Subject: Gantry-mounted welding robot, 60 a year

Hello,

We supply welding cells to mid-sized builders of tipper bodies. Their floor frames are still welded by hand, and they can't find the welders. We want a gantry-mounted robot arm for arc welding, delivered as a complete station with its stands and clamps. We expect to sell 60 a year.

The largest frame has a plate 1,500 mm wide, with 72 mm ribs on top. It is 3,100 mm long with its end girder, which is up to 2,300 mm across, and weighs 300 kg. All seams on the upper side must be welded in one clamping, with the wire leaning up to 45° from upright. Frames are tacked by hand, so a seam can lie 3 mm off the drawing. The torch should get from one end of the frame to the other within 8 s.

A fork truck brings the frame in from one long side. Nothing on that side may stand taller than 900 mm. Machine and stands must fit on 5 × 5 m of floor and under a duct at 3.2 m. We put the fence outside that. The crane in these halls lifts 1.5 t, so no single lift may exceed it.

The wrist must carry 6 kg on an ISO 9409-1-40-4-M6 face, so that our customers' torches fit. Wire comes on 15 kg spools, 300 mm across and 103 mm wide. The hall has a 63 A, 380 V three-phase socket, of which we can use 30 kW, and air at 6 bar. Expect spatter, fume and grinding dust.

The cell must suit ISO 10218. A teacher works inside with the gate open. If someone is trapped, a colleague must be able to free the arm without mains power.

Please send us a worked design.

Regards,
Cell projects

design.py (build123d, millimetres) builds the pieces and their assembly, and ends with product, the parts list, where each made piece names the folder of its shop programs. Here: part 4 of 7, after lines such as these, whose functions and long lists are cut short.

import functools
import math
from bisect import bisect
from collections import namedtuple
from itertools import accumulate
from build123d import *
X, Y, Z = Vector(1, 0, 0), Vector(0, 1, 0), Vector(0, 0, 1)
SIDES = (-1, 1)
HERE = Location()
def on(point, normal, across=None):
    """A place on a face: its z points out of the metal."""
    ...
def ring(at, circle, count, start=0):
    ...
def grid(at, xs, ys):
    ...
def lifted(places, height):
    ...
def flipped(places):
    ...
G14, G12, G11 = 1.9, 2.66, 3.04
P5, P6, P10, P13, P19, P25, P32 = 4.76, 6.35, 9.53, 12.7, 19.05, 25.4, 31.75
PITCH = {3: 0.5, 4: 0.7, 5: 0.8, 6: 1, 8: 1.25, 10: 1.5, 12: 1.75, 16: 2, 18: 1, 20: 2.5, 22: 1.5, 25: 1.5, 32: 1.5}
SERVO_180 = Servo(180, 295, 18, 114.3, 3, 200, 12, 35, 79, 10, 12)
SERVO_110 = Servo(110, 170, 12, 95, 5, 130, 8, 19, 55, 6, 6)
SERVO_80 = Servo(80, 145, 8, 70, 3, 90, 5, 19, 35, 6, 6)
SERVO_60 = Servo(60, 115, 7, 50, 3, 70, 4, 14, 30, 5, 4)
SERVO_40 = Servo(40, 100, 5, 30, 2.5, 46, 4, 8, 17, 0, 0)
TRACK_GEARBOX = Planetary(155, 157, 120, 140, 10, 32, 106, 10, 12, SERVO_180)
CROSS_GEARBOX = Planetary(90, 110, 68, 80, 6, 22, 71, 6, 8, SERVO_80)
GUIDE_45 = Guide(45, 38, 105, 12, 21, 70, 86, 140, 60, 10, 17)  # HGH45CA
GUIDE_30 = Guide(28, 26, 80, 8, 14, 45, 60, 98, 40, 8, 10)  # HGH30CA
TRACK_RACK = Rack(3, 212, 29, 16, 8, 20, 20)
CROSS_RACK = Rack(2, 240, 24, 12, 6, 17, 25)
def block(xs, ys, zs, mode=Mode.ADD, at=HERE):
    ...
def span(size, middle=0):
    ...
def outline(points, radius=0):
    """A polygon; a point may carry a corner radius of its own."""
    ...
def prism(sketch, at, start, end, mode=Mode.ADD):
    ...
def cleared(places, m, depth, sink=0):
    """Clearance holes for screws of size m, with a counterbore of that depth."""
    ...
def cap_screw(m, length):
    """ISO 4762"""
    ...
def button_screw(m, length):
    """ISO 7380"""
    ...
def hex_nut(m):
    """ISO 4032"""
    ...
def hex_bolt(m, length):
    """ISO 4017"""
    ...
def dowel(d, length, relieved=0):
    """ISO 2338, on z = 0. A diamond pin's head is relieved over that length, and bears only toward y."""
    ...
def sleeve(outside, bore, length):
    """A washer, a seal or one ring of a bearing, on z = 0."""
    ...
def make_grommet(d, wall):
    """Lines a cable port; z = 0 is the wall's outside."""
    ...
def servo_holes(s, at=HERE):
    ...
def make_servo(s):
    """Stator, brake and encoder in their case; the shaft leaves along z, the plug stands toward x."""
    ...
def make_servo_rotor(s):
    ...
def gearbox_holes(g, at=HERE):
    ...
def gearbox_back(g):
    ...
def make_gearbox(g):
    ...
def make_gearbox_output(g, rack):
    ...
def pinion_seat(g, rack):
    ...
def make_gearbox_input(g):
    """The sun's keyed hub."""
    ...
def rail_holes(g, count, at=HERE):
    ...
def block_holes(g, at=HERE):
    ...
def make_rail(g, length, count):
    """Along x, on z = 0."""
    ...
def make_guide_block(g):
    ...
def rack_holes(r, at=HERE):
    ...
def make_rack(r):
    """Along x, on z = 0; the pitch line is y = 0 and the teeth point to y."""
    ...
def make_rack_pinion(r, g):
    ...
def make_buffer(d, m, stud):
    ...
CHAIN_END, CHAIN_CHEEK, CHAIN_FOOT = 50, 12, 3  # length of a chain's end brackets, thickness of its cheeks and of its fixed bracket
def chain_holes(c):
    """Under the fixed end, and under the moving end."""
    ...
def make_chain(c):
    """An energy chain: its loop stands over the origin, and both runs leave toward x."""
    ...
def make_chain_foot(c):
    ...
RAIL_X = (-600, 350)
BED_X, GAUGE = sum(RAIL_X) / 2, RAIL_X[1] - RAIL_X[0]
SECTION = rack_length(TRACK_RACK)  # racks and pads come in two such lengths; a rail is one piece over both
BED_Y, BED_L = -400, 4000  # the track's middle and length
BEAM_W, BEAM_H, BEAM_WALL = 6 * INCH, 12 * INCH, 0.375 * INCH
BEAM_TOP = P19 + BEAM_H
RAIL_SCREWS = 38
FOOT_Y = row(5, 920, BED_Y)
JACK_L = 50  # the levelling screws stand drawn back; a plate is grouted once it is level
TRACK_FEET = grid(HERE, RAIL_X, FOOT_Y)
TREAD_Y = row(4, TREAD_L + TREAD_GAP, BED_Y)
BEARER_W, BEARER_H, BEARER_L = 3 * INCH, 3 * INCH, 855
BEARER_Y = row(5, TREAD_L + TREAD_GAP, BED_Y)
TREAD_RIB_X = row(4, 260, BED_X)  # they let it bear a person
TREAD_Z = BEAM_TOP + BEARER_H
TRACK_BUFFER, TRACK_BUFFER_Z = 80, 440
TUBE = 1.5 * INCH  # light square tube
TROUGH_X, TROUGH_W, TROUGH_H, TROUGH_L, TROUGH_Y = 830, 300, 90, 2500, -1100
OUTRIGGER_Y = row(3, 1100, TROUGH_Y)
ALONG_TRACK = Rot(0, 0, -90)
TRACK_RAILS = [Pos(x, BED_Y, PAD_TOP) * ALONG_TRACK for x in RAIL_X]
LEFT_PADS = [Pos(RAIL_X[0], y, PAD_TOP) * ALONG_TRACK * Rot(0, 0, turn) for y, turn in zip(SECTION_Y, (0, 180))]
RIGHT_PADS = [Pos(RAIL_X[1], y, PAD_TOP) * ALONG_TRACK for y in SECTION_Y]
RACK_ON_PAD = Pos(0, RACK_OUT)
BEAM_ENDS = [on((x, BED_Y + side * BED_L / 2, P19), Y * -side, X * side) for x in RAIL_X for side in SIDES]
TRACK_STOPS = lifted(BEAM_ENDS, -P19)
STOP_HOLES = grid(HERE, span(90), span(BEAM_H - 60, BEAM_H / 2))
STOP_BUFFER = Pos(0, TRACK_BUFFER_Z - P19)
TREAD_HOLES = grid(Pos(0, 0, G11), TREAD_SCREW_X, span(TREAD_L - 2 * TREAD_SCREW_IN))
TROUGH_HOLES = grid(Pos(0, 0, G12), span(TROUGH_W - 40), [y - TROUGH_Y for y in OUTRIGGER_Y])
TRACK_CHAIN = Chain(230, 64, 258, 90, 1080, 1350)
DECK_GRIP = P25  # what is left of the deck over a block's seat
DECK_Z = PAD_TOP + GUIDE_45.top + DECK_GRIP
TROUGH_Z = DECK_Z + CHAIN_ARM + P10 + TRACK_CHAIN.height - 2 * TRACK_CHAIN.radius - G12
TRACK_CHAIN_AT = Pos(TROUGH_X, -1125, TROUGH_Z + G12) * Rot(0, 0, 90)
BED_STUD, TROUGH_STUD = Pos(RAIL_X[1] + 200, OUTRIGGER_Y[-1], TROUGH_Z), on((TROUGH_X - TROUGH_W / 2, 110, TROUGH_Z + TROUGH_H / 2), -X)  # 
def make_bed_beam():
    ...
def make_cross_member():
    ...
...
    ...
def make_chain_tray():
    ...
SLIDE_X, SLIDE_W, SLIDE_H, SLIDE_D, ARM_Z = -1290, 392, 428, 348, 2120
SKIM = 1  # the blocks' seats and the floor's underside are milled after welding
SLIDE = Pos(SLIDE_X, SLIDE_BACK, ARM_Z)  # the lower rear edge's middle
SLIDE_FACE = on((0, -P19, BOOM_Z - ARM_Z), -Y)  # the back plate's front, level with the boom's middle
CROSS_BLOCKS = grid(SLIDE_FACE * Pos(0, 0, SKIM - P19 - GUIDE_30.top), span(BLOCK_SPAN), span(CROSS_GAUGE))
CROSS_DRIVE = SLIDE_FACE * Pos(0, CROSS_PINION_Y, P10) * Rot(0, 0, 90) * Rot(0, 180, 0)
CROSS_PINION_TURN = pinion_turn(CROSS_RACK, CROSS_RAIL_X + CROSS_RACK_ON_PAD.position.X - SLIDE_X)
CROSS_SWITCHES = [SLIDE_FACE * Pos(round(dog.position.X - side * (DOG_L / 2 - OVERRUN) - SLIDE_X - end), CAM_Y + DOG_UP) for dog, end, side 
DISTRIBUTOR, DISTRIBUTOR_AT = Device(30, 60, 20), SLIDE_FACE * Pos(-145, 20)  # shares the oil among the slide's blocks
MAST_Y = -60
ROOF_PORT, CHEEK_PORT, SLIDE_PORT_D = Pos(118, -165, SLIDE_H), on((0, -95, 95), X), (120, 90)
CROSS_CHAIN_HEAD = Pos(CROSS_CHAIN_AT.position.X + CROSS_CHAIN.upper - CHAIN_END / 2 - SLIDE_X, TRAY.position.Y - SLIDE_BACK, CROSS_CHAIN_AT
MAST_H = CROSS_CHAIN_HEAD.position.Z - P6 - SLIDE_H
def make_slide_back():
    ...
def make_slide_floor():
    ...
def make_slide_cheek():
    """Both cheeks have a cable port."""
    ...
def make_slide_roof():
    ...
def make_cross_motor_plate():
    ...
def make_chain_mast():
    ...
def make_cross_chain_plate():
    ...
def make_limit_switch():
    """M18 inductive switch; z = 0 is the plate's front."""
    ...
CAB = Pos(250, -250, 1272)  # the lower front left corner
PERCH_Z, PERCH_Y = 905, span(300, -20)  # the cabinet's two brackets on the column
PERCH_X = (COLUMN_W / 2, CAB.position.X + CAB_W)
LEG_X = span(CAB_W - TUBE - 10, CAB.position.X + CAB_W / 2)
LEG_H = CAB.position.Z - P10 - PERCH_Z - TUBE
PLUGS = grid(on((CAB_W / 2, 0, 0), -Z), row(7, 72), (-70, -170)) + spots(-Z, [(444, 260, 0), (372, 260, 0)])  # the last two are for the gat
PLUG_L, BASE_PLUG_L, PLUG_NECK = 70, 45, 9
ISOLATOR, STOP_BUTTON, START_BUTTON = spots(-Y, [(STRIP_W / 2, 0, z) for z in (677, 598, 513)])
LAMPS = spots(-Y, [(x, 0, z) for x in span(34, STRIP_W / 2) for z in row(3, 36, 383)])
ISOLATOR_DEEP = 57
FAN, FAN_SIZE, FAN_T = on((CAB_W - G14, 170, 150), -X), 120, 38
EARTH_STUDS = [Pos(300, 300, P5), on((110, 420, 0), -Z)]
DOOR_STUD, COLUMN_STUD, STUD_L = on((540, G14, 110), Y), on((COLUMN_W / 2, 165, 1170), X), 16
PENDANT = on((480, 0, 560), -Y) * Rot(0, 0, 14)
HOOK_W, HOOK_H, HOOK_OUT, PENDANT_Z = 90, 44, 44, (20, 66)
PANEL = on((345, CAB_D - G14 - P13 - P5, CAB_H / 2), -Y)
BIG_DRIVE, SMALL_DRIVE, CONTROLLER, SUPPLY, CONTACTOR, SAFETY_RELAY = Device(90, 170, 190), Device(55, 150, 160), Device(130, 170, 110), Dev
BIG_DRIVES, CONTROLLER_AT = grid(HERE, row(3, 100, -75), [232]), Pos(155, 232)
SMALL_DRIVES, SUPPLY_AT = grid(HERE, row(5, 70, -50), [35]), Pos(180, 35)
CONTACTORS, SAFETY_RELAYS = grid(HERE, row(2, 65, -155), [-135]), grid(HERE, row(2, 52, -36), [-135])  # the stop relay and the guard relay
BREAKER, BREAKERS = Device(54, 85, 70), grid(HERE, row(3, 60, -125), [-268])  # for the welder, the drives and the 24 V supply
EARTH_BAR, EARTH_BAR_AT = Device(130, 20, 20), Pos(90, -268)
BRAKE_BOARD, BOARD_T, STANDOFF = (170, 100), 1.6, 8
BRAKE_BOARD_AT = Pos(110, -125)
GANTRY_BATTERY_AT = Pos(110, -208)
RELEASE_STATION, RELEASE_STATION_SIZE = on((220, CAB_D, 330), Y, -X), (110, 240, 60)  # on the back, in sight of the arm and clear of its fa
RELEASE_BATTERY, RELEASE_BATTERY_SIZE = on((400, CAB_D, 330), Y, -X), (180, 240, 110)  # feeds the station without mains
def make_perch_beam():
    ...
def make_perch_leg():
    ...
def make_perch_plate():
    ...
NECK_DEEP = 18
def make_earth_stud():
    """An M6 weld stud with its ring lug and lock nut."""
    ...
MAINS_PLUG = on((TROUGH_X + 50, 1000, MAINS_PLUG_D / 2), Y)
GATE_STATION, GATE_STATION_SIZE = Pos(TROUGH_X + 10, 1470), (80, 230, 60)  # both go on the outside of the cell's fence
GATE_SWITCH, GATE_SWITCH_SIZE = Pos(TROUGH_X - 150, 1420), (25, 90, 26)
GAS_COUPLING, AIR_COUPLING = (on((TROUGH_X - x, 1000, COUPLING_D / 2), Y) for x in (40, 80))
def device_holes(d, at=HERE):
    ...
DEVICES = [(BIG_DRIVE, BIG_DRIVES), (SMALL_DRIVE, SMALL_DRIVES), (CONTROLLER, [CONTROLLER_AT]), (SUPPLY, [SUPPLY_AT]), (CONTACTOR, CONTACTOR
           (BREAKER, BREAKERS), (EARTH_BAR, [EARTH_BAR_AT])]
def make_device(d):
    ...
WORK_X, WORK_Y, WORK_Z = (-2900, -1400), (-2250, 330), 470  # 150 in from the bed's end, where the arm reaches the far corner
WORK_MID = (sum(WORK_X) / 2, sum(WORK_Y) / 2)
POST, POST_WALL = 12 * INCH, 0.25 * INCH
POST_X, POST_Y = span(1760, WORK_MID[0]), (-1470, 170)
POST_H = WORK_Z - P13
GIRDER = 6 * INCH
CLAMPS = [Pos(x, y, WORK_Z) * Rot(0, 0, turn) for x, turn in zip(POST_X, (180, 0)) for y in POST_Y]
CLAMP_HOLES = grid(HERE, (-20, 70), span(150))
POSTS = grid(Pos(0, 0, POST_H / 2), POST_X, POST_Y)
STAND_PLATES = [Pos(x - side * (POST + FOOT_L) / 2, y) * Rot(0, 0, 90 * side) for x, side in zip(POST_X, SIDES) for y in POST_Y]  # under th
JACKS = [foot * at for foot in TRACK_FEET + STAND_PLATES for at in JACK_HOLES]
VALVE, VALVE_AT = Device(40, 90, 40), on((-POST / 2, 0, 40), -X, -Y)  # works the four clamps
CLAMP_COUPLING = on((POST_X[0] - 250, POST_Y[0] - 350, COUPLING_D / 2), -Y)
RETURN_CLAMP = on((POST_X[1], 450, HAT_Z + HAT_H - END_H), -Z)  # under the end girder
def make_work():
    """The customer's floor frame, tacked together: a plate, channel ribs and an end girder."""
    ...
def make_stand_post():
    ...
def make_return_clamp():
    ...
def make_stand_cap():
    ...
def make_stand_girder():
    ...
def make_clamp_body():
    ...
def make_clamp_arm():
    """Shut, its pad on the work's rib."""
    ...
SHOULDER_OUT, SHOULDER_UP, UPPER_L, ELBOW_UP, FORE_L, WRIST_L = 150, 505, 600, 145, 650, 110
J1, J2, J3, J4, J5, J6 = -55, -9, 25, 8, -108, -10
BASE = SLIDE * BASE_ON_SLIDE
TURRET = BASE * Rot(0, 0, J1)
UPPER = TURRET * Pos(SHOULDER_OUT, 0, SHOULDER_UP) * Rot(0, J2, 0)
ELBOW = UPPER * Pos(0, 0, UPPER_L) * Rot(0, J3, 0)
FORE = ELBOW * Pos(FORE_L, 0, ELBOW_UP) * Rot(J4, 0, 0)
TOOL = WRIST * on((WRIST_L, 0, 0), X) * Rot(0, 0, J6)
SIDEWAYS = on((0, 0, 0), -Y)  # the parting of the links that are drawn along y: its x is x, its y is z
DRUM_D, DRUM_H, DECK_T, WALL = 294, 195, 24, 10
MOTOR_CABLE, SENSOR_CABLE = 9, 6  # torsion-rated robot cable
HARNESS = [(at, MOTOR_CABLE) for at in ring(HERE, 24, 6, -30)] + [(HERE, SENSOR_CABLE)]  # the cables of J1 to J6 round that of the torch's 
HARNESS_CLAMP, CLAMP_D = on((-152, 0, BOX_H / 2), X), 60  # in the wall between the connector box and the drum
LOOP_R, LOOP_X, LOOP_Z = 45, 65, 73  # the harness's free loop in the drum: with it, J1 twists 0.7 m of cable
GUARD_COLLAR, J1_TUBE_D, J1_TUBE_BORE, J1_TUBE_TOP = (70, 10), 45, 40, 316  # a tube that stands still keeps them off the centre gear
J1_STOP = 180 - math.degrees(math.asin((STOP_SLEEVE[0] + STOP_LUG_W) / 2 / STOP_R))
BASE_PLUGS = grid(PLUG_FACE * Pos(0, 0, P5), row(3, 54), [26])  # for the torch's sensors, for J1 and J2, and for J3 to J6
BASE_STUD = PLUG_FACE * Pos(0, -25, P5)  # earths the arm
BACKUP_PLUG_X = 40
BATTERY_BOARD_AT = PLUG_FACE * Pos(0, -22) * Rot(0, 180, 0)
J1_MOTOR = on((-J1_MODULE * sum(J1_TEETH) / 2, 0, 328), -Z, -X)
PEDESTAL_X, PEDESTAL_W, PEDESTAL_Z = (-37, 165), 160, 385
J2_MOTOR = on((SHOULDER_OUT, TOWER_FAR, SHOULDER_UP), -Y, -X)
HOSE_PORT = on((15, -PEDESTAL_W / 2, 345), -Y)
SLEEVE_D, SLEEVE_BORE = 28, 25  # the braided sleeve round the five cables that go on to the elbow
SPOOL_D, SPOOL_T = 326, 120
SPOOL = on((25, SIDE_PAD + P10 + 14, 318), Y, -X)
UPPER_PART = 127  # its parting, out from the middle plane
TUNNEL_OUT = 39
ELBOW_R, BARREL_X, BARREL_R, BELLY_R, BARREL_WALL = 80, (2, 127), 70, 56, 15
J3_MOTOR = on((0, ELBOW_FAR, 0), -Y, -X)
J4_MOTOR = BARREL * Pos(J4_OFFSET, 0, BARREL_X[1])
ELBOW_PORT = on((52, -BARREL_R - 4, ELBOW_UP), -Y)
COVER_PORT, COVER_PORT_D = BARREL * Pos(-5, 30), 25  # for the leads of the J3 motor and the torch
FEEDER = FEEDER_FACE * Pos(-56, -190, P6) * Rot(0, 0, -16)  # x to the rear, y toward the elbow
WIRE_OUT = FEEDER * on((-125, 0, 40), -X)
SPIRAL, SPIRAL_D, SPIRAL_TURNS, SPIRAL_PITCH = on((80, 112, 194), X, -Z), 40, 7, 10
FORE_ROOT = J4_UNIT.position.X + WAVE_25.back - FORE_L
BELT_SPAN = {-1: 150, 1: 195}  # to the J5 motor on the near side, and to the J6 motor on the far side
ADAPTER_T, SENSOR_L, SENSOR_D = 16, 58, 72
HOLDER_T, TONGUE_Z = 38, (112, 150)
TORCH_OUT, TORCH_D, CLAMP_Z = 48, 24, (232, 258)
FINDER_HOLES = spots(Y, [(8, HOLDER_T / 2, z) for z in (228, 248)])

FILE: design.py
def make_seam_finder():
    """A laser stripe camera that looks ahead of the wire."""
    with BuildPart() as p:
        block((-22, 18), (HOLDER_T / 2, HOLDER_T / 2 + 5), (218, 258))
        prism(outline([(-14, 238), (-70, 222), (-108, 282), (-88, 300), (-14, 312)], 6), SIDEWAYS, -HOLDER_T / 2 - 5, HOLDER_T / 2 + 2)
        cleared(lifted(FINDER_HOLES, 5), 5, 5)
    return p.part


# ================================================================ words of the product
WHITE, BLACK, YELLOW, BLUE, RED, EARTH = "#d6d6cd paint", "#1b1b1d paint", "#f0b40a paint", "#2d3c9b paint", "#c8281e paint", "#7fae2a plastic"
ARM_RANGES = {"J1": (J1, -J1_STOP, J1_STOP), "J2": (J2, -90, 155), "J3": (J3, -170, 70), "J4": (J4, -170, 170), "J5": (J5, -125, 125), "J6": (J6, -360, 360)}


def copies(name, count, first=1):
    return [f"{name}-{first + k}" for k in range(count)]


def joined(copy, others, kind):
    return [[copy, other, kind] for other in others]


def point(at, *xyz):
    return list(Plane(at).from_local_coords(xyz or (0, 0, 0)))


def way(at, direction, length=1):
    return list((Plane(at).from_local_coords(direction) - at.position).normalized() * length)


def put(names, direction, travel):
    return {"put": names, "from": direction, "travel": travel}


def one_by_one(names, direction, travel):
    return [put([name], direction, travel) for name in names]


def threads(places, m, depth, male=False):
    return [{"male": male, "d": m, "pitch": PITCH[m], "from": point(at), "to": point(at, 0, 0, -depth)} for at in places]


def hinge(name, fixed, moves, at, direction=Z):
    joint = {"name": name, "type": "hinge", "on": fixed, "moves": moves, "at": point(at), "axis": way(at, direction)}
    if name in ARM_RANGES:
        posed, low, high = ARM_RANGES[name]
        joint["range"] = [low - posed, high - posed]
    return joint


def run(body, at, *stations):
    """Stations of a cable on one body: each a point and the cable's heading there, in the frame at."""
    return [[body, point(at, *xyz), way(at, Vector(heading))] for xyz, heading in stations]


def beside(stations, shift):
    return [[body, list(Vector(xyz) + shift), heading] for body, xyz, heading in stations]


def cable(d, through, finish="black rubber"):
    return {"d": d, "finish": finish, "through": through}


def side_by_side(sizes, gap):
    """The middles of cables that lie in a row."""
    return [edge - (d + gap + sum(sizes) + gap * len(sizes)) / 2 for d, edge in zip(sizes, accumulate(d + gap for d in sizes))]


def chain_run(c, at, fixed, moving):
    """Through an energy chain from its fixed end."""
    low, mid = c.height / 2, c.radius - c.height / 2
    return run(fixed, at, ((c.lower, 0, low), -X)) + run(moving, at, ((0, 0, low), -X), ((-mid, 0, c.radius), Z), ((0, 0, c.radius + mid), X), ((c.upper, 0, c.radius + mid), X))


def motor_plug(s, at, body, side=0):
    """Ends on the plug's outer face, or on one of its flanks."""
    z = 1.5 - 0.9 * s.length
    return run(body, at, ((0.43 * s.flange, side * 0.15 * s.flange, z), Y * -side) if side else ((s.flange / 2, 0, z), -X))


def cabinet_plug(k):
    return run("carriage", CAB * PLUGS[k], ((0, 0, PLUG_L), Z))


def backward(stations):
    return [[body, xyz, list(-Vector(heading))] for body, xyz, heading in stations[::-1]]


def terminal(device, at, row_number=-1, body="carriage", frame=CAB * PANEL):
    return run(body, frame * at, ((0, row_number * device.h / 3.5, device.d + 6), -Z))


def stud(at, body="carriage"):
    return run(body, at, ((0, 0, STUD_L), -Z))

def gantry_cables():
    carriage = functools.partial(run, "carriage", HERE)
    front, rear = ([cabinet_plug(k) for k in range(first, len(PLUGS), 2)] for first in (0, 1))
    port_z, boom_y, hose_z = COLUMN.position.Z + PORT_Z, TRAY.position.Y, SHELF_Z + DECK_Z + 190

    # up the column, along the boom, through its chain and down into the slide; the signals lie farthest from the welding current
    sizes = {"hose": 26, "oil": 4, "earth": 6, "cross": 12, "shoulder": 16, "wrist": 18, "switches": 6, "torch": 10}
    lanes = dict(zip(sizes, side_by_side(list(sizes.values()), 5)))
    inlet = carriage(((COLUMN_W / 2, 0, COLUMN.position.Z + INLET_Z), -X), ((40, 0, port_z + 70), Z))
    duct = carriage(((40, 0, BOOM_Z - 200), Z), ((-COLUMN_W / 2, 0, BOOM_Z), -X), ((-440, boom_y, BOOM_Z + 50), (-1, 0, 0.7)), ((-610, boom_y, BOOM_Z + 190), (-1, 0, 0.55)))
    drop = run("slide", SLIDE, ((215, 40, 694), (0.15, -1, -0.4)), ((150, -130, 560), (-0.4, -0.5, -1)), (tuple(ROOF_PORT.position), (-0.2, 0, -1)))

    def boom(line, before=(), after=()):
        lane = Y * lanes[line]
        return beside([*before, *duct], 0.65 * lane) + beside(chain_run(CROSS_CHAIN, CROSS_CHAIN_AT, "carriage", "slide"), lane) + beside(drop, 0.65 * lane) + beside(after, 0.5 * lane)

    outlet = run("slide", SLIDE, ((95, -140, 230), (0, 0.3, -1)), ((SLIDE_W / 2, CHEEK_PORT.position.Y + 4, CHEEK_PORT.position.Z), (1, 0, -0.35)))
    welder = run("carriage", DECK * WELDER_AT, ((-345, 80, 190), -X), ((-445, 185, 215), (0, 1, 0.3)), ((-390, 268, 255), (1, 0.25, 0.6)))
    supply = welder + carriage(((-130, -228, port_z - 50), (1, 0, 0.35)), ((0, -COLUMN_W / 2, port_z), (0.7, 0.7, 0.35)), ((40, -70, port_z + 160), (0, 0.3, 1))) + boom("hose", after=outlet)
    loop = (run("slide", HERE, ((-1005, -240, 2090), (0.25, 0.1, -1)), ((-965, -235, 1800), (0.1, 0, -1))) + run("turret", HERE, ((-945, -240, 1510), (0.08, 0, -1)))
            + run("elbow", HERE, ((-918, -250, 1190), -Z), ((-921, -256, 1085), (-0.08, -0.05, -1)), ((-1040, -254, 972), (-1, 0.15, 0)), ((-1153, -225, 1070), (-0.18, 0.25, 1))))
    feeder = run("elbow", HERE, ((-1245, -240, 1212), (-1, -0.65, 0.25))) + run("elbow", ELBOW * FEEDER, ((62, 0, 40), -X))
    cables = [cable(sizes["hose"], supply + loop + feeder), cable(38, loop)]  # welding current, gas and the feeder's leads in one hose, and the sleeve over its free loop
    for line, start, plug in zip(("torch", "shoulder", "wrist"), rear, BASE_PLUGS):
        tip = run("slide", BASE * plug, ((0, -70, BASE_PLUG_L + 65), Y), ((0, 0, BASE_PLUG_L), -Z))
        cables.append(cable(sizes[line], start + boom(line, inlet, outlet) + tip))
    cross_motor = SLIDE * CROSS_DRIVE * gearbox_back(CROSS_GEARBOX)
    cables.append(cable(sizes["cross"], rear[3] + boom("cross", inlet) + run("slide", SLIDE, ((105, -250, 200), (0, -0.3, -1))) + motor_plug(SERVO_80, cross_motor, "slide", -1)))
    left, right = (run("slide", SLIDE * at, ((30, 25, 75), (-1, -1, 0)), ((0, 0, 8), -Z)) for at in CROSS_SWITCHES)
    fork = run("slide", SLIDE * CROSS_SWITCHES[1], ((60, 75, 105), (-0.5, -1, -0.3)))
    cables += [cable(sizes["switches"], rear[4] + boom("switches", inlet) + fork + right), cable(5, fork + left)]

    # through the track's chain: the mains, the stop circuit to the gate, the gas, the cleaner's air, and the welding return to the work
    track = backward(chain_run(TRACK_CHAIN, TRACK_CHAIN_AT, "track", "carriage"))
    head = carriage(((TROUGH_X + 30, 345, 700), (0.2, 0.3, -1)))
    cables.append(cable(22, rear[6] + carriage(((770, 30, 890), (0, 0.8, -1))) + head + beside(track, X * 50) + run("track", MAINS_PLUG, ((0, 0, 0), Z))))
    station = run("track", GATE_STATION, ((0, -GATE_STATION_SIZE[1] / 2, 20), Y))
    cables.append(cable(13, front[7] + carriage(((735, 70, 890), (0.2, 0.8, -1))) + beside(head, X * -25) + beside(track, X * 24) + run("track", HERE, ((TROUGH_X - 15, 600, 7), Y), ((TROUGH_X - 15, 1200, 7), Y)) + station))
    cables.append(cable(6, backward(beside(station, X * -22)) + run("track", GATE_SWITCH, ((70, -130, 3), -X), ((0, -GATE_SWITCH_SIZE[1] / 2, 13), Y))))
    gas = run("carriage", DECK * WELDER_AT, ((285, 35, 300), X)) + carriage(((325, -390, 830), (0.5, 1, -0.3)), ((620, 60, 720), (0.4, 1, -0.1)), ((795, 350, 650), (0.5, 0.3, -0.7)))
    cables.append(cable(10, gas + beside(track, X * 5) + run("track", GAS_COUPLING, ((0, 0, 0), Z))))
    air = run("carriage", DECK * CLEANER_AT, ((45, 25, 720), X), ((100, 25, 640), -Z), ((125, 30, 120), (0.3, 0, -1)), ((260, 35, 7), X)) + carriage(((420, 475, 458), X), ((740, 430, 530), (1, -0.6, 0.3)))
    cables.append(cable(10, air + beside(track, X * -20) + run("track", AIR_COUPLING, ((0, 0, 0), Z))))
    behind_cage = run("carriage", DECK * WELDER_AT, ((-345, -80, 190), -X), ((-470, 20, 60), (0, 1, -0.8)), ((-400, 274, -35), X), ((430, 274, -35), X))
    cables.append(cable(16, behind_cage + carriage(((600, 60, 640), (0.2, 1, 0.3)), ((690, 340, 650), (1, 0.3, -0.3))) + beside(track, X * -55)
                        + run("track", HERE, ((770, 180, 112), Y), ((660, 330, 25), (-1, 0.3, -0.3)), ((480, 330, 9), -X), ((-800, 380, 9), (-1, 0.1, 0))) + run("track", RETURN_CLAMP, ((0, 0, 50), -Z))))

    # air for the work's clamps
    inlet_port, outlet_port = (terminal(VALVE, VALVE_AT, k, "track", POSTS[0]) for k in SIDES)
    cables.append(cable(10, run("track", CLAMP_COUPLING, ((0, 0, 0), -Z)) + run("track", POSTS[0] * VALVE_AT, ((40, -130, 135), (-0.4, 1, 0))) + inlet_port))
    for k, at in enumerate(CLAMPS):
        floor = run("track", POSTS[0] * VALVE_AT, ((-120, -100, 110), (-1, -1, -0.2))) + run("track", POSTS[0], ((-POST / 2 - 30, 330 + 8 * k, 3 - POST_H / 2), (0.6, 1, 0)))
        behind = run("track", at, ((-200, 175, 3 - WORK_Z), X), ((110, 175, 3 - WORK_Z), X)) if k > 1 else run("track", at, ((165, 260, 3 - WORK_Z), -Y))
        climb = floor + behind + run("track", at, ((165, 110, -380), (0, -0.6, 1)), ((162, 0, -20), Z)) if k else run("track", at, ((265, 0, -80), Z))
        cables.append(cable(6, backward(outlet_port) + climb + run("track", at, ((100, 0, 50), -X))))

    # oil: under the deck to the track's blocks, and beside the welding hose to the slide's
    oiler = functools.partial(run, "carriage", DECK * OILER_AT)
    for k, at in enumerate(TRACK_BLOCKS):
        x, y, _ = at.position
        lane, low, edge = x - math.copysign(75 + 6 * (k % 2), x), -P32 - 6, DECK_Y[0] + 8 + 4 * k
        line = oiler(((102, 10 * k - 5, 176), X), ((150 + 6 * k, 10 * k - 5, 110), -Z))
        if x < 0:  # along the deck's front edge and round its corner
            line += run("carriage", DECK, ((-20, edge + 6, 16), -X), ((-240, edge + 6, 14), -X), ((-373, edge, 10), -X), ((-600, edge, 10), -X), ((DECK_X[0] - 22, edge + 25, -14), (0, 0.3, -1)), ((-640, edge + 70, low), (1, 1, 0)))
        else:
            line += oiler(((165 + 6 * k, 20, 5), (0, 0.3, -1))) + run("carriage", DECK, ((40 + 6 * k, DECK_Y[0] + 15, low), Y))
        cables.append(cable(4, line + run("carriage", DECK, *[((lane, TRACK_BLOCK_Y[0], low), Y)] * (k % 2), ((lane, y - 230, low), Y), ((x, y - GUIDE_45.length / 2, low), Y)), "clear"))
    under_cage = oiler(((102, 40, 176), X), ((140, 50, 110), (0, 0.2, -1)), ((140, 130, 30), Y), ((140, 470, 40), (0, 1, 0.2)), ((140, 560, 200), Z))
    port = carriage(((10, -225, port_z - 90), Z), ((25, -COLUMN_W / 2, port_z - 25), (0, 1, 0.6)), ((40, -40, port_z + 160), (0, 0.3, 1)))
    feed = run("slide", SLIDE, ((20, -150, 385), -X)) + terminal(DISTRIBUTOR, DISTRIBUTOR_AT, 1, "slide", SLIDE)
    cables.append(cable(sizes["oil"], under_cage + port + boom("oil") + feed, "clear"))
    for at in CROSS_BLOCKS:
        x, y, _ = (SLIDE_FACE.inverse() * at).position
        side, deep = math.copysign(1, x), SKIM - P19 - 10
        through = run("slide", SLIDE * SLIDE_FACE, ((-75, math.copysign(95, y), 55), (0.5, math.copysign(1, y), 0)), ((4 * side, y, 5), -Z), ((4 * side, y, -P19 + 5), -Z), ((x - side * GUIDE_30.length / 2, y, deep), X * side))
        cables.append(cable(4, backward(terminal(DISTRIBUTOR, DISTRIBUTOR_AT, 0 if y > 0 else -1, "slide", SLIDE)) + through, "clear"))

    # to what stands on the deck
    track_motor = DECK * TRACK_DRIVE * gearbox_back(TRACK_GEARBOX)
    for plug, d, side in ((front[3], 16, 1), (front[4], 8, 1)):
        cables.append(cable(d, plug + carriage(((450 + d, -330, 1020), (-0.6, -0.8, -0.8))) + beside(motor_plug(SERVO_180, track_motor, "carriage", side), Z * (1.5 * d - 16))))
    for plug, d, y in ((front[0], 20, 70), (front[1], 10, 0)):
        cables.append(cable(d, plug + carriage(((370, -330 + y, 1040), (0, -1, -0.8))) + run("carriage", DECK * WELDER_AT, ((285, y, 380), -X))))
    cables.append(cable(7, front[2] + carriage(((390, -205, 900), (-0.2, 0, -1)), ((260, -228, 570), (-1, 0, -0.7)), ((70, -228, 515), -X), ((-10, -330, 490), -Y))
                        + oiler(((120, 140, 25), -Y), ((120, 62, 120), Z), ((112, 35, 240), (-0.2, -0.3, 1)), ((32, 0, 290), -X))))
    behind_column = carriage(((450, 40, 760), (-0.4, 0.4, -1)), ((330, 250, 500), (-0.5, 1, -0.6)), ((220, 295, 457), -X), ((-200, 295, 457), -X))
    cables.append(cable(6, front[5] + behind_column + carriage(((-570, 270, 475), (-1, -0.7, 0))) + run("carriage", DECK * TRACK_SWITCH, ((0, 50, 70), -Y), ((0, 0, 8), -Z))))
    cables.append(cable(8, rear[5] + beside(behind_column, Y * 12) + run("carriage", DECK * CLEANER_AT, ((120, -60, 150), (-0.3, 0.4, 1)), ((100, 0, 680), Z), ((45, 0, 760), -X))))

    release = run("carriage", CAB * RELEASE_STATION, ((0, -RELEASE_STATION_SIZE[1] / 2, 30), Y))
    cables.append(cable(10, rear[7] + carriage(((560, 110, 1110), (-0.5, 1, 0)), ((475, 230, 1270), Z)) + release))
    battery = run("carriage", CAB * RELEASE_BATTERY, ((60, -RELEASE_BATTERY_SIZE[1] / 2, 30), Y))
    cables.append(cable(7, backward(battery) + carriage(((545, 230, 1430), -X)) + run("carriage", CAB * RELEASE_STATION, ((-30, -RELEASE_STATION_SIZE[1] / 2, 30), Y))))

    # the pendant's lead hangs in a loop, and its spare turns on the hook
    turns = [((x, y, z), heading) for y, top, left, low in ((-10, 543, 310, 235), (-14, 552, 395, 100))
             for (x, z), heading in (((590, 450), Z), ((530, top + 11), (-1, 0, -0.25)), ((440, top - 12), (-1, 0, -0.25)), ((left, 400), -Z), ((left / 2 + 290, low), X))]
    cables.append(cable(8, front[6] + carriage(((770, -240, 760), -Z), ((840, -265, 660), X), ((900, -270, 800), Z), ((830, -260, 1400), Z))
                        + run("door", CAB, *turns) + run("door", CAB * PENDANT, ((-30, -310, sum(PENDANT_Z) / 2), Y))))

    # inside the cabinet
    def wire(d, start, end, finish="black rubber"):
        a, b = Vector(start[0][1]), Vector(end[0][1])
        return cable(d, backward(start) + carriage((((a.X + b.X) / 2, CAB.position.Y + 150, (a.Z + b.Z) / 2), b - a - Y * (b - a).Y)) + end, finish)

    large, small = [terminal(BIG_DRIVE, at) for at in BIG_DRIVES], [terminal(SMALL_DRIVE, at) for at in SMALL_DRIVES]
    controller, supply = terminal(CONTROLLER, CONTROLLER_AT), terminal(SUPPLY, SUPPLY_AT)
    relay, guard = (terminal(SAFETY_RELAY, at) for at in SAFETY_RELAYS)
    (live, fused), (closing, closed) = ([[terminal(device, at, k) for at in places] for k in (1, -1)] for device, places in ((BREAKER, BREAKERS), (CONTACTOR, CONTACTORS)))
    board = run("carriage", CAB * PANEL * BRAKE_BOARD_AT, ((0, 0, STANDOFF + BOARD_T), -Z))
    necks = [run("carriage", CAB * at, ((0, 0, -PLUG_NECK), -Z)) for at in PLUGS]
    backs = {at: run("carriage", CAB * at, ((0, 0, -NECK_DEEP), -Z)) for at in (STOP_BUTTON, START_BUTTON, *LAMPS)}
    line, load = (run("carriage", CAB * ISOLATOR, ((0, y, -ISOLATOR_DEEP), -Z)) for y in (20, -20))
    backup = run("carriage", CAB * PANEL * GANTRY_BATTERY_AT, ((BACKUP_PLUG_X, 0, STANDOFF + BOARD_T), -Z))
    mains, heavy, power, light = 18, 16, 11, 7  # 5 x 10, 4 x 10, 5 x 2.5 and 3 x 1 mm2
    cables += [cable(mains, necks[13] + carriage(((700, -130, 1500), (-0.6, 0, 1)), ((420, -90, 1900), (-1, 0, 0.8))) + backward(line)), cable(heavy, necks[0] + fused[0])]
    cables += [cable(d, load + end) for d, end in zip((heavy, power, light), live)]
    cables += [cable(d, necks[k] + drive) for d, k, drive in ((power, 6, large[0]), (9, 3, large[1]), (9, 3, large[2]), (9, 7, small[4]), *((light, 5, drive) for drive in small[:4]))]
    from_floor = [(8, large[0]), *((k, controller) for k in (1, 2, 4, 9, 10, 11, 12, 14)), *((k, relay) for k in (2, 12, 14)), *((k, guard) for k in (12, 14)),
                  *((k, board) for k in (3, 5, 6, 7, 15)), (15, supply)]
    cables += [cable(6, necks[k] + end) for k, end in from_floor] + [cable(3, necks[k] + backup) for k in (7, 8)]
    cables += [cable(5, backs[at] + end) for at, end in ((STOP_BUTTON, relay), (START_BUTTON, guard), *((lamp, controller) for lamp in LAMPS))]
    cables += [wire(power, fused[1], closing[0]), wire(power, closed[0], closing[1]), wire(light, fused[2], terminal(SUPPLY, SUPPLY_AT, 1))]
    cables += [wire(power, closed[1], terminal(device, at, 1)) for device, places in DEVICES[:2] for at in places]
    coils = [terminal(CONTACTOR, at, 0) for at in CONTACTORS]
    cables += [wire(4, *ends) for ends in (*((controller, drive) for drive in large + small), (supply, controller), (controller, board))]
    cables += [wire(4, *ends) for ends in ((supply, relay), (supply, guard), (relay, controller), (guard, controller), *((guard, coil) for coil in coils))]
    cables.append(wire(7, *(terminal(SAFETY_RELAY, at, 1) for at in SAFETY_RELAYS)))  # their contacts in series
    cables += [wire(4, guard, terminal(device, at, 0)) for device, places in DEVICES[:2] for at in places]  # safe torque off
    cables += [wire(5, *ends) for ends in ((supply, coils[0]), coils, (coils[1], board))]  # the brakes' 24 V, over an auxiliary contact of each contactor
    cables.append(cable(4, backward(supply) + run("carriage", CAB * FAN, ((50, -FAN_SIZE / 2, FAN_T / 2), Y))))

    # earth
    bar, floor_stud = terminal(EARTH_BAR, EARTH_BAR_AT, 0), stud(CAB * EARTH_STUDS[0])
    door = backward(floor_stud) + run("carriage", CAB, ((400, 230, 70), (1, -0.8, 0)), ((470, 90, 45), (0.5, -1, 0.3))) + run("door", CAB, ((525, 75, 100), (0.4, -0.5, 0.6))) + stud(CAB * DOOR_STUD, "door")
    column = backward(stud(CAB * EARTH_STUDS[1])) + stud(COLUMN_STUD)
    arm = backward(stud(CAB * EARTH_STUDS[1])) + boom("earth", inlet) + beside(outlet, Z * -22) + run("slide", BASE * BASE_STUD, ((0, -45, 70), Y)) + stud(BASE * BASE_STUD, "slide")
    trough = backward(stud(CAB * EARTH_STUDS[1])) + carriage(((560, 250, 1000), (0.6, 0.3, -1))) + beside(head, X * -120) + beside(track, X * -85)
    trough += run("track", HERE, ((740, 150, TROUGH_Z + 30), Y), ((680, 210, TROUGH_Z + 35), -X), ((620, 155, TROUGH_Z + 45), -Y)) + stud(TROUGH_STUD, "track")
    bed = backward(stud(TROUGH_STUD, "track")) + stud(BED_STUD, "track")
    return cables + [cable(6, through, EARTH) for through in (necks[13] + bar, necks[0] + bar, backward(bar) + floor_stud, door, column, arm, trough, bed)]


def arm_cables():
    # from the base's plugs through the clamp, round the free loop in the drum, and up through the hollow of J1 into the turret
    mouth = LOOP_Z + 2 * LOOP_R
    loop = [on((x, 0, z), heading, Y) for x, z, heading in ((-10, LOOP_Z - LOOP_R, X), (LOOP_X, LOOP_Z - LOOP_R, X), (LOOP_X + LOOP_R, LOOP_Z, Z), (LOOP_X, LOOP_Z + LOOP_R, -X),
                                                            (LOOP_R, LOOP_Z + LOOP_R, -X), (0, mouth, Z), (0, DRUM_H, Z))]

    def along(body, frames, lane):
        return [station for at in frames for station in run(body, at * lane, ((0, 0, 0), Z))]

    def from_plug(k, lane):
        way_in = [BASE * at for at in (*(HARNESS_CLAMP * Pos(0, 0, z) for z in (-5, 16)), *loop)]
        return run("slide", BASE * BASE_PLUGS[k], ((0, 0, -PLUG_NECK), -Z)) + along("slide", way_in, lane) + along("turret", [TURRET * on((0, 0, J1_TUBE_TOP - 14), Z, Y)], lane)

    turret, elbow = functools.partial(run, "turret", TURRET), functools.partial(run, "elbow", ELBOW)
    lanes, sleeved = [at for at, _ in HARNESS], ring(HERE, SLEEVE_BORE - MOTOR_CABLE - 0.5, 5, 162)
    left, right = (turret(((HOSE_PORT.position.X + 5 * side, PEDESTAL_W / 2 - 10, HOSE_PORT.position.Z), Y)) for side in SIDES)
    cables = [
        cable(MOTOR_CABLE, from_plug(1, lanes[1]) + left + turret(((-30, 125, 385), (-1, 0, 1)), ((-120, 95, 465), (-0.7, -0.7, 0.4))) + motor_plug(SERVO_110, TURRET * J1_MOTOR, "turret", 1)),
        cable(MOTOR_CABLE, from_plug(1, lanes[0]) + right + turret(((22, 132, 400), (0, 0.3, 1)), ((32, 155, 470), (0.3, 0.2, 1))) + motor_plug(SERVO_110, TURRET * J2_MOTOR, "turret")),
        *[cable(d, from_plug(k, lane) + along("turret", [TURRET * HOSE_PORT * Pos(0, 0, -10)], place)) for k, (lane, d), place in zip((2, 2, 2, 2, 0), HARNESS[2:], sleeved)],
    ]
    backup = run("slide", BASE * BATTERY_BOARD_AT, ((BACKUP_PLUG_X, 0, STANDOFF + BOARD_T), Z))
    cables += [cable(3, backup + run("slide", BASE * plug, ((0, -11, -PLUG_NECK - 10), Z), ((0, -11, -PLUG_NECK), Z))) for plug in BASE_PLUGS[1:]]

    # the five go on in one sleeve through the upper arm to the elbow
    tunnel = -UPPER_PART - TUNNEL_OUT
    cables.append(cable(SLEEVE_D, run("turret", TURRET * HOSE_PORT, ((0, 0, -10), Z), ((0, 0, 5), Z))
                        + run("upper arm", UPPER, ((-52, -216, -40), (0.3, 0, 1)), ((-8, tunnel - 2, 95), (0.3, 0.08, 1)), ((0, tunnel, 175), Z), ((0, tunnel, 470), Z), ((38, -221, 609), (0.8, -0.2, 1)))
                        + run("elbow", ELBOW * ELBOW_PORT, ((0, 0, 5), -Z), ((0, 0, -12), -Z))))
    sensors, j3, j4, j5, j6 = (run("elbow", ELBOW * ELBOW_PORT * place, ((0, 0, -12), -Z)) for place in sleeved[3:] + sleeved[:3])
    j3_out, sensors_out = (run("elbow", ELBOW * COVER_PORT, ((x, 0, 10), -Z), ((x, 0, -6), -Z)) for x in (3.5, -5))
    cables.append(cable(MOTOR_CABLE, j3 + j3_out + elbow(((-75, 85, 105), (-0.45, 0.6, -0.7)), ((-88, 128, 35), (0.15, 0.2, -1))) + motor_plug(SERVO_80, ELBOW * J3_MOTOR, "elbow")))
    cables.append(cable(MOTOR_CABLE, j4 + elbow(((42, -34, 119), (-0.15, 0.05, -1))) + run("elbow", ELBOW * J4_MOTOR, ((0.43 * SERVO_60.flange, -0.15 * SERVO_60.flange, 1.5 - 0.9 * SERVO_60.length), (0.4, 1, -0.1)))))

    # side by side through the hollow of J4 to the wrist's motors
    for side, start in zip(SIDES, (j5, j6)):
        lane = -side * (MOTOR_CABLE + 0.2) / 2
        hollow = elbow(((BARREL_X[1] - 10, lane, ELBOW_UP), X)) + run("forearm", FORE, ((FORE_ROOT + 28, lane, 0), X), ((-290, 2 * lane, 21), (1, 0, 0.15)))
        plug = run("forearm", FORE, ((-BELT_SPAN[side] - 35, -side * 22, 27), (1, -side * 0.25, 0)), ((-BELT_SPAN[side], -side * 33, SERVO_40.flange / 2), (1, -side * 0.35, -0.45)))
        cables.append(cable(MOTOR_CABLE, start + hollow + plug))

    # the wire's conduit, the torch lead, and the leads of the collision sensor and the seam finder
    conduit = run("turret", TURRET * SPOOL, ((SPOOL_D / 2, 0, SPOOL_T / 2), X)) + run("turret", HERE, ((-1290, -50, 1802), X), ((-1060, -90, 1750), (1, 0, -0.8)), ((-974, -100, 1534), -Z))
    cables.append(cable(8, conduit + run("elbow", HERE, ((-1040, -100, 1300), (-0.8, 0, -1)), ((-1190, -140, 1250), (-1, -0.7, 0))) + run("elbow", ELBOW * FEEDER, ((62, -30, 40), -X))))
    hanging = elbow(((377, 130, 46), (-0.6, 0.45, 0.7)), ((292, 140, 137), (-0.55, -0.3, 0.8))) + run("forearm", TOOL, ((-13, 270, 100), (-0.3, -1, 0)))  # slack for the wrist, behind the forearm
    cables.append(cable(22, run("elbow", ELBOW * WIRE_OUT, ((0, 0, 150), Z)) + hanging + run("flange", TOOL, ((-13, 153, 58), (0.35, -0.8, -0.45)), ((TORCH_OUT + 15, 0, 104), (0, -0.5, 1)))))
    spiral = [station for k in range(4 * SPIRAL_TURNS + 1) for station in run("elbow", ELBOW * SPIRAL * Rot(0, 0, 90 * k), ((SPIRAL_D / 2, 0, k * SPIRAL_PITCH / 4), (0, math.pi * SPIRAL_D, SPIRAL_PITCH)))]
    lead = sensors + sensors_out + elbow(((-42, 60, 160), (0, 1, 0.15)), ((5, 95, 168), (1, 0, 0.1)), ((45, 84, 174), (1, 0, 0))) + spiral + elbow(((260, 128, 195), (1, 0.1, 0.2)))
    collar = run("flange", TOOL, ((20, 110, 36), (0.3, -1, -0.1)), ((42, 0, 26), (0, -1, -0.2)), ((0, -41, 16), (-1, 0, -0.1)), ((-70, -42, 24), (-1, 0, 0.15)), ((-94, -20, 31), (0, 1, 0.15)))
    cables.append(cable(SENSOR_CABLE, lead + run("forearm", TOOL, ((15, 250, 55), (0, -1, -0.2))) + collar + run("flange", TOOL, ((-72, 0, 36), X), ((-SENSOR_D / 2 - 14, 0, 36), X))))
    cables.append(cable(5, run("flange", TOOL, ((-SENSOR_D / 2 - 8, 0, 44), Z), ((-28, 0, 150), Z), ((-45, 0, 229), (-0.3, 0, 1)))))
    return cables


if __name__ == "__main__":
    assembly = Compound(children=[
        *[at * make_foot_plate() for at in TRACK_FEET + STAND_PLATES],  # Foot plate
        *[at * hex_nut(16) for at in JACKS],  # Levelling nut
        *[at * hex_bolt(16, JACK_L) for at in lifted(JACKS, JACK_L - P19)],  # Levelling screw
        *[on((x, BED_Y, P19 + BEAM_H / 2), Y) * make_bed_beam() for x in RAIL_X],  # Bed beam
        *[on((BED_X, y, P19 + BEAM_H / 2), X) * make_cross_member() for y in FOOT_Y],  # Cross member
        *[Pos(TROUGH_X, y, TROUGH_Z) * make_outrigger() for y in OUTRIGGER_Y],  # Outrigger
        *[at * make_rail_pad() for at in LEFT_PADS],  # Rail pad
        RIGHT_PADS[0] * make_rack_pad(),  # Rack pad-1
        RIGHT_PADS[1] * make_rear_rack_pad(),  # Rear rack pad-1
        *[Pos(BED_X, y, BEAM_TOP + BEARER_H / 2) * make_tread_bearer() for y in BEARER_Y],  # Tread bearer
        *[on((x, y, TREAD_Z - TUBE / 2), Y) * make_tread_rib() for x in TREAD_RIB_X for y in TREAD_Y],  # Tread rib
        *[at * make_beam_end() for at in BEAM_ENDS],  # Beam end
        *[at * make_track_stop() for at in TRACK_STOPS],  # Track stop
        *[stop * at * cap_screw(16, 45) for stop in TRACK_STOPS for at in flipped(lifted(STOP_HOLES, -P25))],  # Track stop screw
        *[Pos(TRACK_SWITCH.position.X, y, BEAM_TOP) * make_limit_flag() for y in TRACK_FLAG_Y],  # Limit flag
        *[at * make_rail(GUIDE_45, 2 * SECTION, RAIL_SCREWS) for at in TRACK_RAILS],  # Track rail
        *[DECK * at * make_guide_block(GUIDE_45) for at in TRACK_BLOCKS],  # Track block
        *[at * cap_screw(12, 40) for rail in TRACK_RAILS for at in lifted(rail_holes(GUIDE_45, RAIL_SCREWS, rail), GUIDE_45.grip)],  # Track rail screw
        *[pad * RACK_ON_PAD * make_rack(TRACK_RACK) for pad in RIGHT_PADS],  # Track rack
        *[at * cap_screw(8, 35) for pad in RIGHT_PADS for at in lifted(rack_holes(TRACK_RACK, pad * RACK_ON_PAD), TRACK_RACK.grip)],  # Track rack screw
        *[Pos(BED_X, y, TREAD_Z) * make_tread_plate() for y in TREAD_Y],  # Tread plate
        *[Pos(BED_X, y, TREAD_Z) * at * button_screw(6, 10) for y in TREAD_Y for at in TREAD_HOLES],  # Tread screw, thread lock
        *[stop * STOP_BUFFER * make_buffer(TRACK_BUFFER, 12, 18) for stop in TRACK_STOPS],  # Track buffer
        Pos(TROUGH_X, TROUGH_Y, TROUGH_Z) * make_chain_trough(),  # Chain trough-1
        *[Pos(TROUGH_X, TROUGH_Y, TROUGH_Z) * at * button_screw(6, 10) for at in TROUGH_HOLES],  # Trough screw, thread lock
        *[at * make_stand_post() for at in POSTS],  # Stand post
        *[on((WORK_MID[0], y, WORK_Z - GIRDER / 2), X) * make_stand_girder() for y in POST_Y],  # Stand girder
        *[at * make_stand_cap() for at in CLAMPS],  # Stand cap
        POSTS[0] * VALVE_AT * make_device(VALVE),  # Clamp valve-1
        *[at * button_screw(4, 8) for at in lifted(device_holes(VALVE, POSTS[0] * VALVE_AT), 2)],  # Valve screw
        make_work(),  # Work-1
        *[at * make_clamp_body() for at in CLAMPS],  # Clamp body
        *[at * make_clamp_arm() for at in CLAMPS],  # Clamp arm
        *[clamp * Pos(0, 0, 12) * at * cap_screw(10, 25) for clamp in CLAMPS for at in CLAMP_HOLES],  # Clamp foot screw
        RETURN_CLAMP * make_return_clamp(),  # Return clamp-1
        DECK * make_deck(),  # Deck-1
        DECK * Pos(TROUGH_X, CHAIN_HEAD.position.Y) * make_chain_arm(),  # Chain arm-1

        DECK * CHAIN_HEAD * make_track_chain_plate(),  # Track chain plate-1
        *[DECK * at * cap_screw(10, 40) for at in lifted([at for b in TRACK_BLOCKS for at in block_holes(GUIDE_45, b)], DECK_GRIP)],  # Deck screw
        DECK * TRACK_SWITCH * make_limit_switch(),  # Limit switch-1
        *[DECK * at * make_line_clip() for at in LINE_CLIPS],  # Line clip
        *[DECK * at * button_screw(4, 12) for at in lifted(LINE_CLIPS, LINE_CLIP[2])],  # Line clip screw, nylon patch
        DECK * TRACK_DRIVE * make_track_motor_plate(),  # Track motor plate-1
        DECK * TRACK_DRIVE * make_gearbox(TRACK_GEARBOX),  # Track gearbox-1
        DECK * TRACK_DRIVE * Rot(0, 0, TRACK_PINION_TURN) * make_gearbox_output(TRACK_GEARBOX, TRACK_RACK),  # Track gearbox output-1
        DECK * TRACK_DRIVE * make_gearbox_input(TRACK_GEARBOX),  # Track gearbox input-1
        *[DECK * at * cap_screw(10, 30) for at in lifted(gearbox_holes(TRACK_GEARBOX, TRACK_DRIVE), P13 + P5)],  # Track gearbox screw
        DECK * TRACK_DRIVE * Pos(0, 0, P13) * make_track_guard_ring(),  # Track guard ring-1
        DECK * TRACK_DRIVE * make_track_guard_tube(),  # Track guard tube-1
        DECK * TRACK_DRIVE * make_track_guard_floor(),  # Track guard floor-1
        DECK * TRACK_DRIVE * Rot(0, 0, TRACK_PINION_TURN) * Pos(0, 0, pinion_seat(TRACK_GEARBOX, TRACK_RACK)) * make_rack_pinion(TRACK_RACK, TRACK_GEARBOX),  # Track pinion-1
        DECK * TRACK_DRIVE * Pos(0, 0, TRACK_GEARBOX.reach + 1) * sleeve(42, 13.5, 8),  # Track pinion washer-1
        DECK * TRACK_DRIVE * Pos(0, 0, TRACK_GEARBOX.reach + 9) * cap_screw(12, 30),  # Track pinion screw, thread lock-1
        DECK * TRACK_DRIVE * gearbox_back(TRACK_GEARBOX) * make_servo(SERVO_180),  # Track motor-1
        DECK * TRACK_DRIVE * gearbox_back(TRACK_GEARBOX) * make_servo_rotor(SERVO_180),  # Track rotor-1
        *[DECK * at * cap_screw(12, 35) for at in flipped(servo_holes(SERVO_180, TRACK_DRIVE * gearbox_back(TRACK_GEARBOX) * Pos(0, 0, -SERVO_180.plate)))],  # Track motor screw
        *[DECK * at * sleeve(*HEAVY_WASHER[12]) for at in flipped([TRACK_DRIVE * at for at in TRACK_PLATE_HOLES])],  # Track plate washer
        *[DECK * at * cap_screw(12, 40) for at in lifted(flipped([TRACK_DRIVE * at for at in TRACK_PLATE_HOLES]), HEAVY_WASHER[12][2])],  # Track plate screw
        *[DECK * TRACK_DRIVE * at * dowel(10, 35) for at in TRACK_PLATE_PINS],  # Track plate pin
        TRACK_CHAIN_AT * make_chain(TRACK_CHAIN),  # Track chain-1
        TRACK_CHAIN_AT * make_chain_foot(TRACK_CHAIN),  # Track chain foot-1
        *[at * button_screw(6, 12) for at in lifted([TRACK_CHAIN_AT * at for at in chain_holes(TRACK_CHAIN)[0]], CHAIN_FOOT)],  # Track chain screw, thread lock
        *[at * hex_nut(6) for at in flipped(lifted([TRACK_CHAIN_AT * at for at in chain_holes(TRACK_CHAIN)[0]], -G12))],  # Track chain nut
        *[at * cap_screw(6, 12) for at in lifted([TRACK_CHAIN_AT * at for at in chain_holes(TRACK_CHAIN)[1]], 5)],  # Track chain head screw, thread lock
        DECK * COLUMN_SEAT * make_column_foot(),  # Column foot-1
        COLUMN * on((0, COLUMN_W / 2, 0), Y, -X) * make_column_face(),  # Column face-1
        COLUMN * on((-COLUMN_W / 2, 0, 0), -X, -Y) * make_column_boom_wall(),  # Column boom wall-1
        COLUMN * on((COLUMN_W / 2, 0, 0), X) * make_column_cabinet_wall(),  # Column cabinet wall-1
        *[COLUMN * Pos(0, 0, z) * make_column_diaphragm() for z in DIAPHRAGM_Z],  # Column diaphragm
        COLUMN * on((0, -COLUMN_W / 2, 0), -Y) * make_column_face(),  # Column face-2
        COLUMN * Pos(0, 0, COLUMN_H) * make_column_cap(),  # Column cap-1
        BOOM_JOINT * make_boom_seat(),  # Boom seat-1
        *[COLUMN * on((-COLUMN_W / 2, y, 0), Y, -X) * make_column_rib() for y in RIB_Y],  # Column rib
        *[COLUMN * on((COLUMN_W / 2, y, 0), -Y) * make_column_heel() for y in RIB_Y],  # Column heel
        *[on((sum(PERCH_X) / 2, y, PERCH_Z + TUBE / 2), X) * make_perch_beam() for y in PERCH_Y],  # Perch beam
        *[at * make_perch_leg() for at in grid(Pos(0, 0, PERCH_Z + TUBE + LEG_H / 2), LEG_X, PERCH_Y)],  # Perch leg
        *[at * make_perch_plate() for at in grid(Pos(0, 0, CAB.position.Z), LEG_X, [sum(PERCH_Y) / 2])],  # Perch plate
        COLUMN_STUD * make_earth_stud(),  # Earth stud-1
        *[COLUMN * at * cap_screw(20, 55) for at in COLUMN_BOLTS],  # Column bolt
        *[DECK * COLUMN_SEAT * at * dowel(FRAME_PIN, 50) for at in lifted(COLUMN_PINS, -25)],  # Frame pin
        COLUMN * on((COLUMN_W / 2, 0, INLET_Z), X) * make_grommet(DUCT_D, P13),  # Inlet grommet-1
        COLUMN * on((0, -COLUMN_W / 2, PORT_Z), -Y) * make_grommet(PORT_D, P13),  # Hose grommet-1
        BOOM_JOINT * make_duct_liner(),  # Duct liner-1
        BOOM * Pos(0, 0, -BOOM_W) * make_boom_back(),  # Boom back-1
        Pos(0, 0, BOOM_Z - BOOM_H / 2) * make_boom_bottom(),  # Boom bottom-1
        Pos(0, 0, BOOM_Z + BOOM_H / 2) * make_boom_top(),  # Boom top-1
        *[on((x, 0, BOOM_Z), X) * make_boom_diaphragm() for x in BOOM_DIAPHRAGM_X],  # Boom diaphragm
        BOOM * make_boom_front(),  # Boom front-1
        BOOM_END * make_boom_cap(),  # Boom cap-1
        BOOM_JOINT * Pos(0, 0, JOINT_T) * make_boom_flange(),  # Boom flange-1
        *[on((BOOM_ROOT, y, BOOM_Z + BOOM_H / 2), Y, -X) * make_boom_top_gusset() for y in span(BOOM_W - 22)],  # Boom top gusset
        *[on((BOOM_ROOT, y, BOOM_Z - BOOM_H / 2), -Y, -X) * make_boom_knee() for y in span(BOOM_W - 60)],  # Boom knee
        BOOM * CROSS_RAILS[0] * make_lower_pad(),  # Lower pad-1
        BOOM * CROSS_RAILS[1] * make_upper_pad(),  # Upper pad-1
        TRAY * ALONG_TRACK * make_chain_tray(),  # Chain tray-1
        *[BOOM_JOINT * at * cap_screw(20, 55) for at in lifted(FLANGE_BOLTS, JOINT_T)],  # Boom bolt
        *[BOOM_JOINT * at * dowel(FRAME_PIN, 50) for at in lifted(FLANGE_PINS, -25)],  # Frame pin
        Pos(0, 0, BOOM_Z + BOOM_H / 2) * make_riser_edging(),  # Riser edging-1
        *[BOOM * at * make_rail(GUIDE_30, CROSS_RAIL_L, CROSS_RAIL_SCREWS) for at in CROSS_RAILS],  # Cross rail
        *[SLIDE * at * make_guide_block(GUIDE_30) for at in CROSS_BLOCKS],  # Cross block
        *[BOOM * at * cap_screw(8, 25) for rail in CROSS_RAILS for at in lifted(rail_holes(GUIDE_30, CROSS_RAIL_SCREWS, rail), GUIDE_30.grip)],  # Cross rail screw
        BOOM * CROSS_RAILS[0] * CROSS_RACK_ON_PAD * make_rack(CROSS_RACK),  # Cross rack-1
        *[BOOM * at * cap_screw(6, 30) for at in lifted(rack_holes(CROSS_RACK, CROSS_RAILS[0] * CROSS_RACK_ON_PAD), CROSS_RACK.grip)],  # Cross rack screw
        *[BOOM * at * make_cam_strip() for at in grid(HERE, CAM_X, [CAM_Y])],  # Cam strip
        *[BOOM * Pos(x, CAM_Y, P10) * at * button_screw(6, 16) for x in CAM_X for at in CAM_HOLES],  # Cam screw
        *[BOOM * at * make_cam_dog() for at in DOGS],  # Cam dog
        *[BOOM * dog * at * cap_screw(4, 12) for dog in DOGS for at in lifted(DOG_HOLES, -DOG_SINK)],  # Dog screw, thread lock
        BOOM * BRACKET * make_buffer_foot(),  # Buffer foot-1
        BOOM * ROOT_BUFFER * make_buffer_lug(),  # Buffer lug-1
        *[BOOM * BRACKET * Pos(0, 0, P10) * at * cap_screw(8, 20) for at in BRACKET_HOLES],  # Bracket screw
        BOOM * TIP_BUFFER * make_tip_lug(),  # Tip lug-1
        *[BOOM * at * cap_screw(8, 30) for at in flipped([TIP_BUFFER * Pos(0, 0, -P19) * at for at in TIP_LUG_HOLES])],  # Tip lug screw
        *[BOOM * at * make_buffer(CROSS_BUFFER, 10, CROSS_STUD) for at in [TIP_BUFFER, ROOT_BUFFER]],  # Cross buffer
        *[BOOM * at * hex_nut(10) for at in flipped([TIP_BUFFER * Pos(0, 0, -P19), ROOT_BUFFER * Pos(0, 0, -P13)])],  # Buffer nut
        SLIDE * make_slide_floor(),  # Slide floor-1
        SLIDE * make_slide_back(),  # Slide back-1
        *[SLIDE * at * make_slide_cheek() for at in grid(HERE, span(SLIDE_W - P13), [0])],  # Slide cheek
        SLIDE * make_slide_roof(),  # Slide roof-1
        SLIDE * Pos(0, MAST_Y, SLIDE_H + MAST_H / 2) * make_chain_mast(),  # Chain mast-1
        SLIDE * CROSS_CHAIN_HEAD * Rot(0, 0, -90) * make_cross_chain_plate(),  # Cross chain plate-1
        *[SLIDE * at * cap_screw(8, 25) for at in lifted([at for b in CROSS_BLOCKS for at in block_holes(GUIDE_30, b)], P19 - SKIM)],  # Slide screw
        SLIDE * DISTRIBUTOR_AT * make_device(DISTRIBUTOR),  # Oil distributor-1
        *[SLIDE * at * button_screw(4, 8) for at in lifted(device_holes(DISTRIBUTOR, DISTRIBUTOR_AT), 2)],  # Distributor screw, thread lock
        *[SLIDE * at * make_limit_switch() for at in CROSS_SWITCHES],  # Limit switch
        SLIDE * CROSS_DRIVE * make_cross_motor_plate(),  # Cross motor plate-1
        SLIDE * CROSS_DRIVE * make_gearbox(CROSS_GEARBOX),  # Cross gearbox-1
        SLIDE * CROSS_DRIVE * Rot(0, 0, CROSS_PINION_TURN) * make_gearbox_output(CROSS_GEARBOX, CROSS_RACK),  # Cross gearbox output-1
        SLIDE * CROSS_DRIVE * make_gearbox_input(CROSS_GEARBOX),  # Cross gearbox input-1
        *[SLIDE * at * cap_screw(6, 25) for at in lifted(gearbox_holes(CROSS_GEARBOX, CROSS_DRIVE), P10 + P5)],  # Cross gearbox screw
        SLIDE * CROSS_DRIVE * Pos(0, 0, P10) * make_cross_guard_ring(),  # Cross guard ring-1
        SLIDE * CROSS_DRIVE * make_cross_guard_tube(),  # Cross guard tube-1
        SLIDE * CROSS_DRIVE * Rot(0, 0, CROSS_PINION_TURN) * Pos(0, 0, pinion_seat(CROSS_GEARBOX, CROSS_RACK)) * make_rack_pinion(CROSS_RACK, CROSS_GEARBOX),  # Cross pinion-1
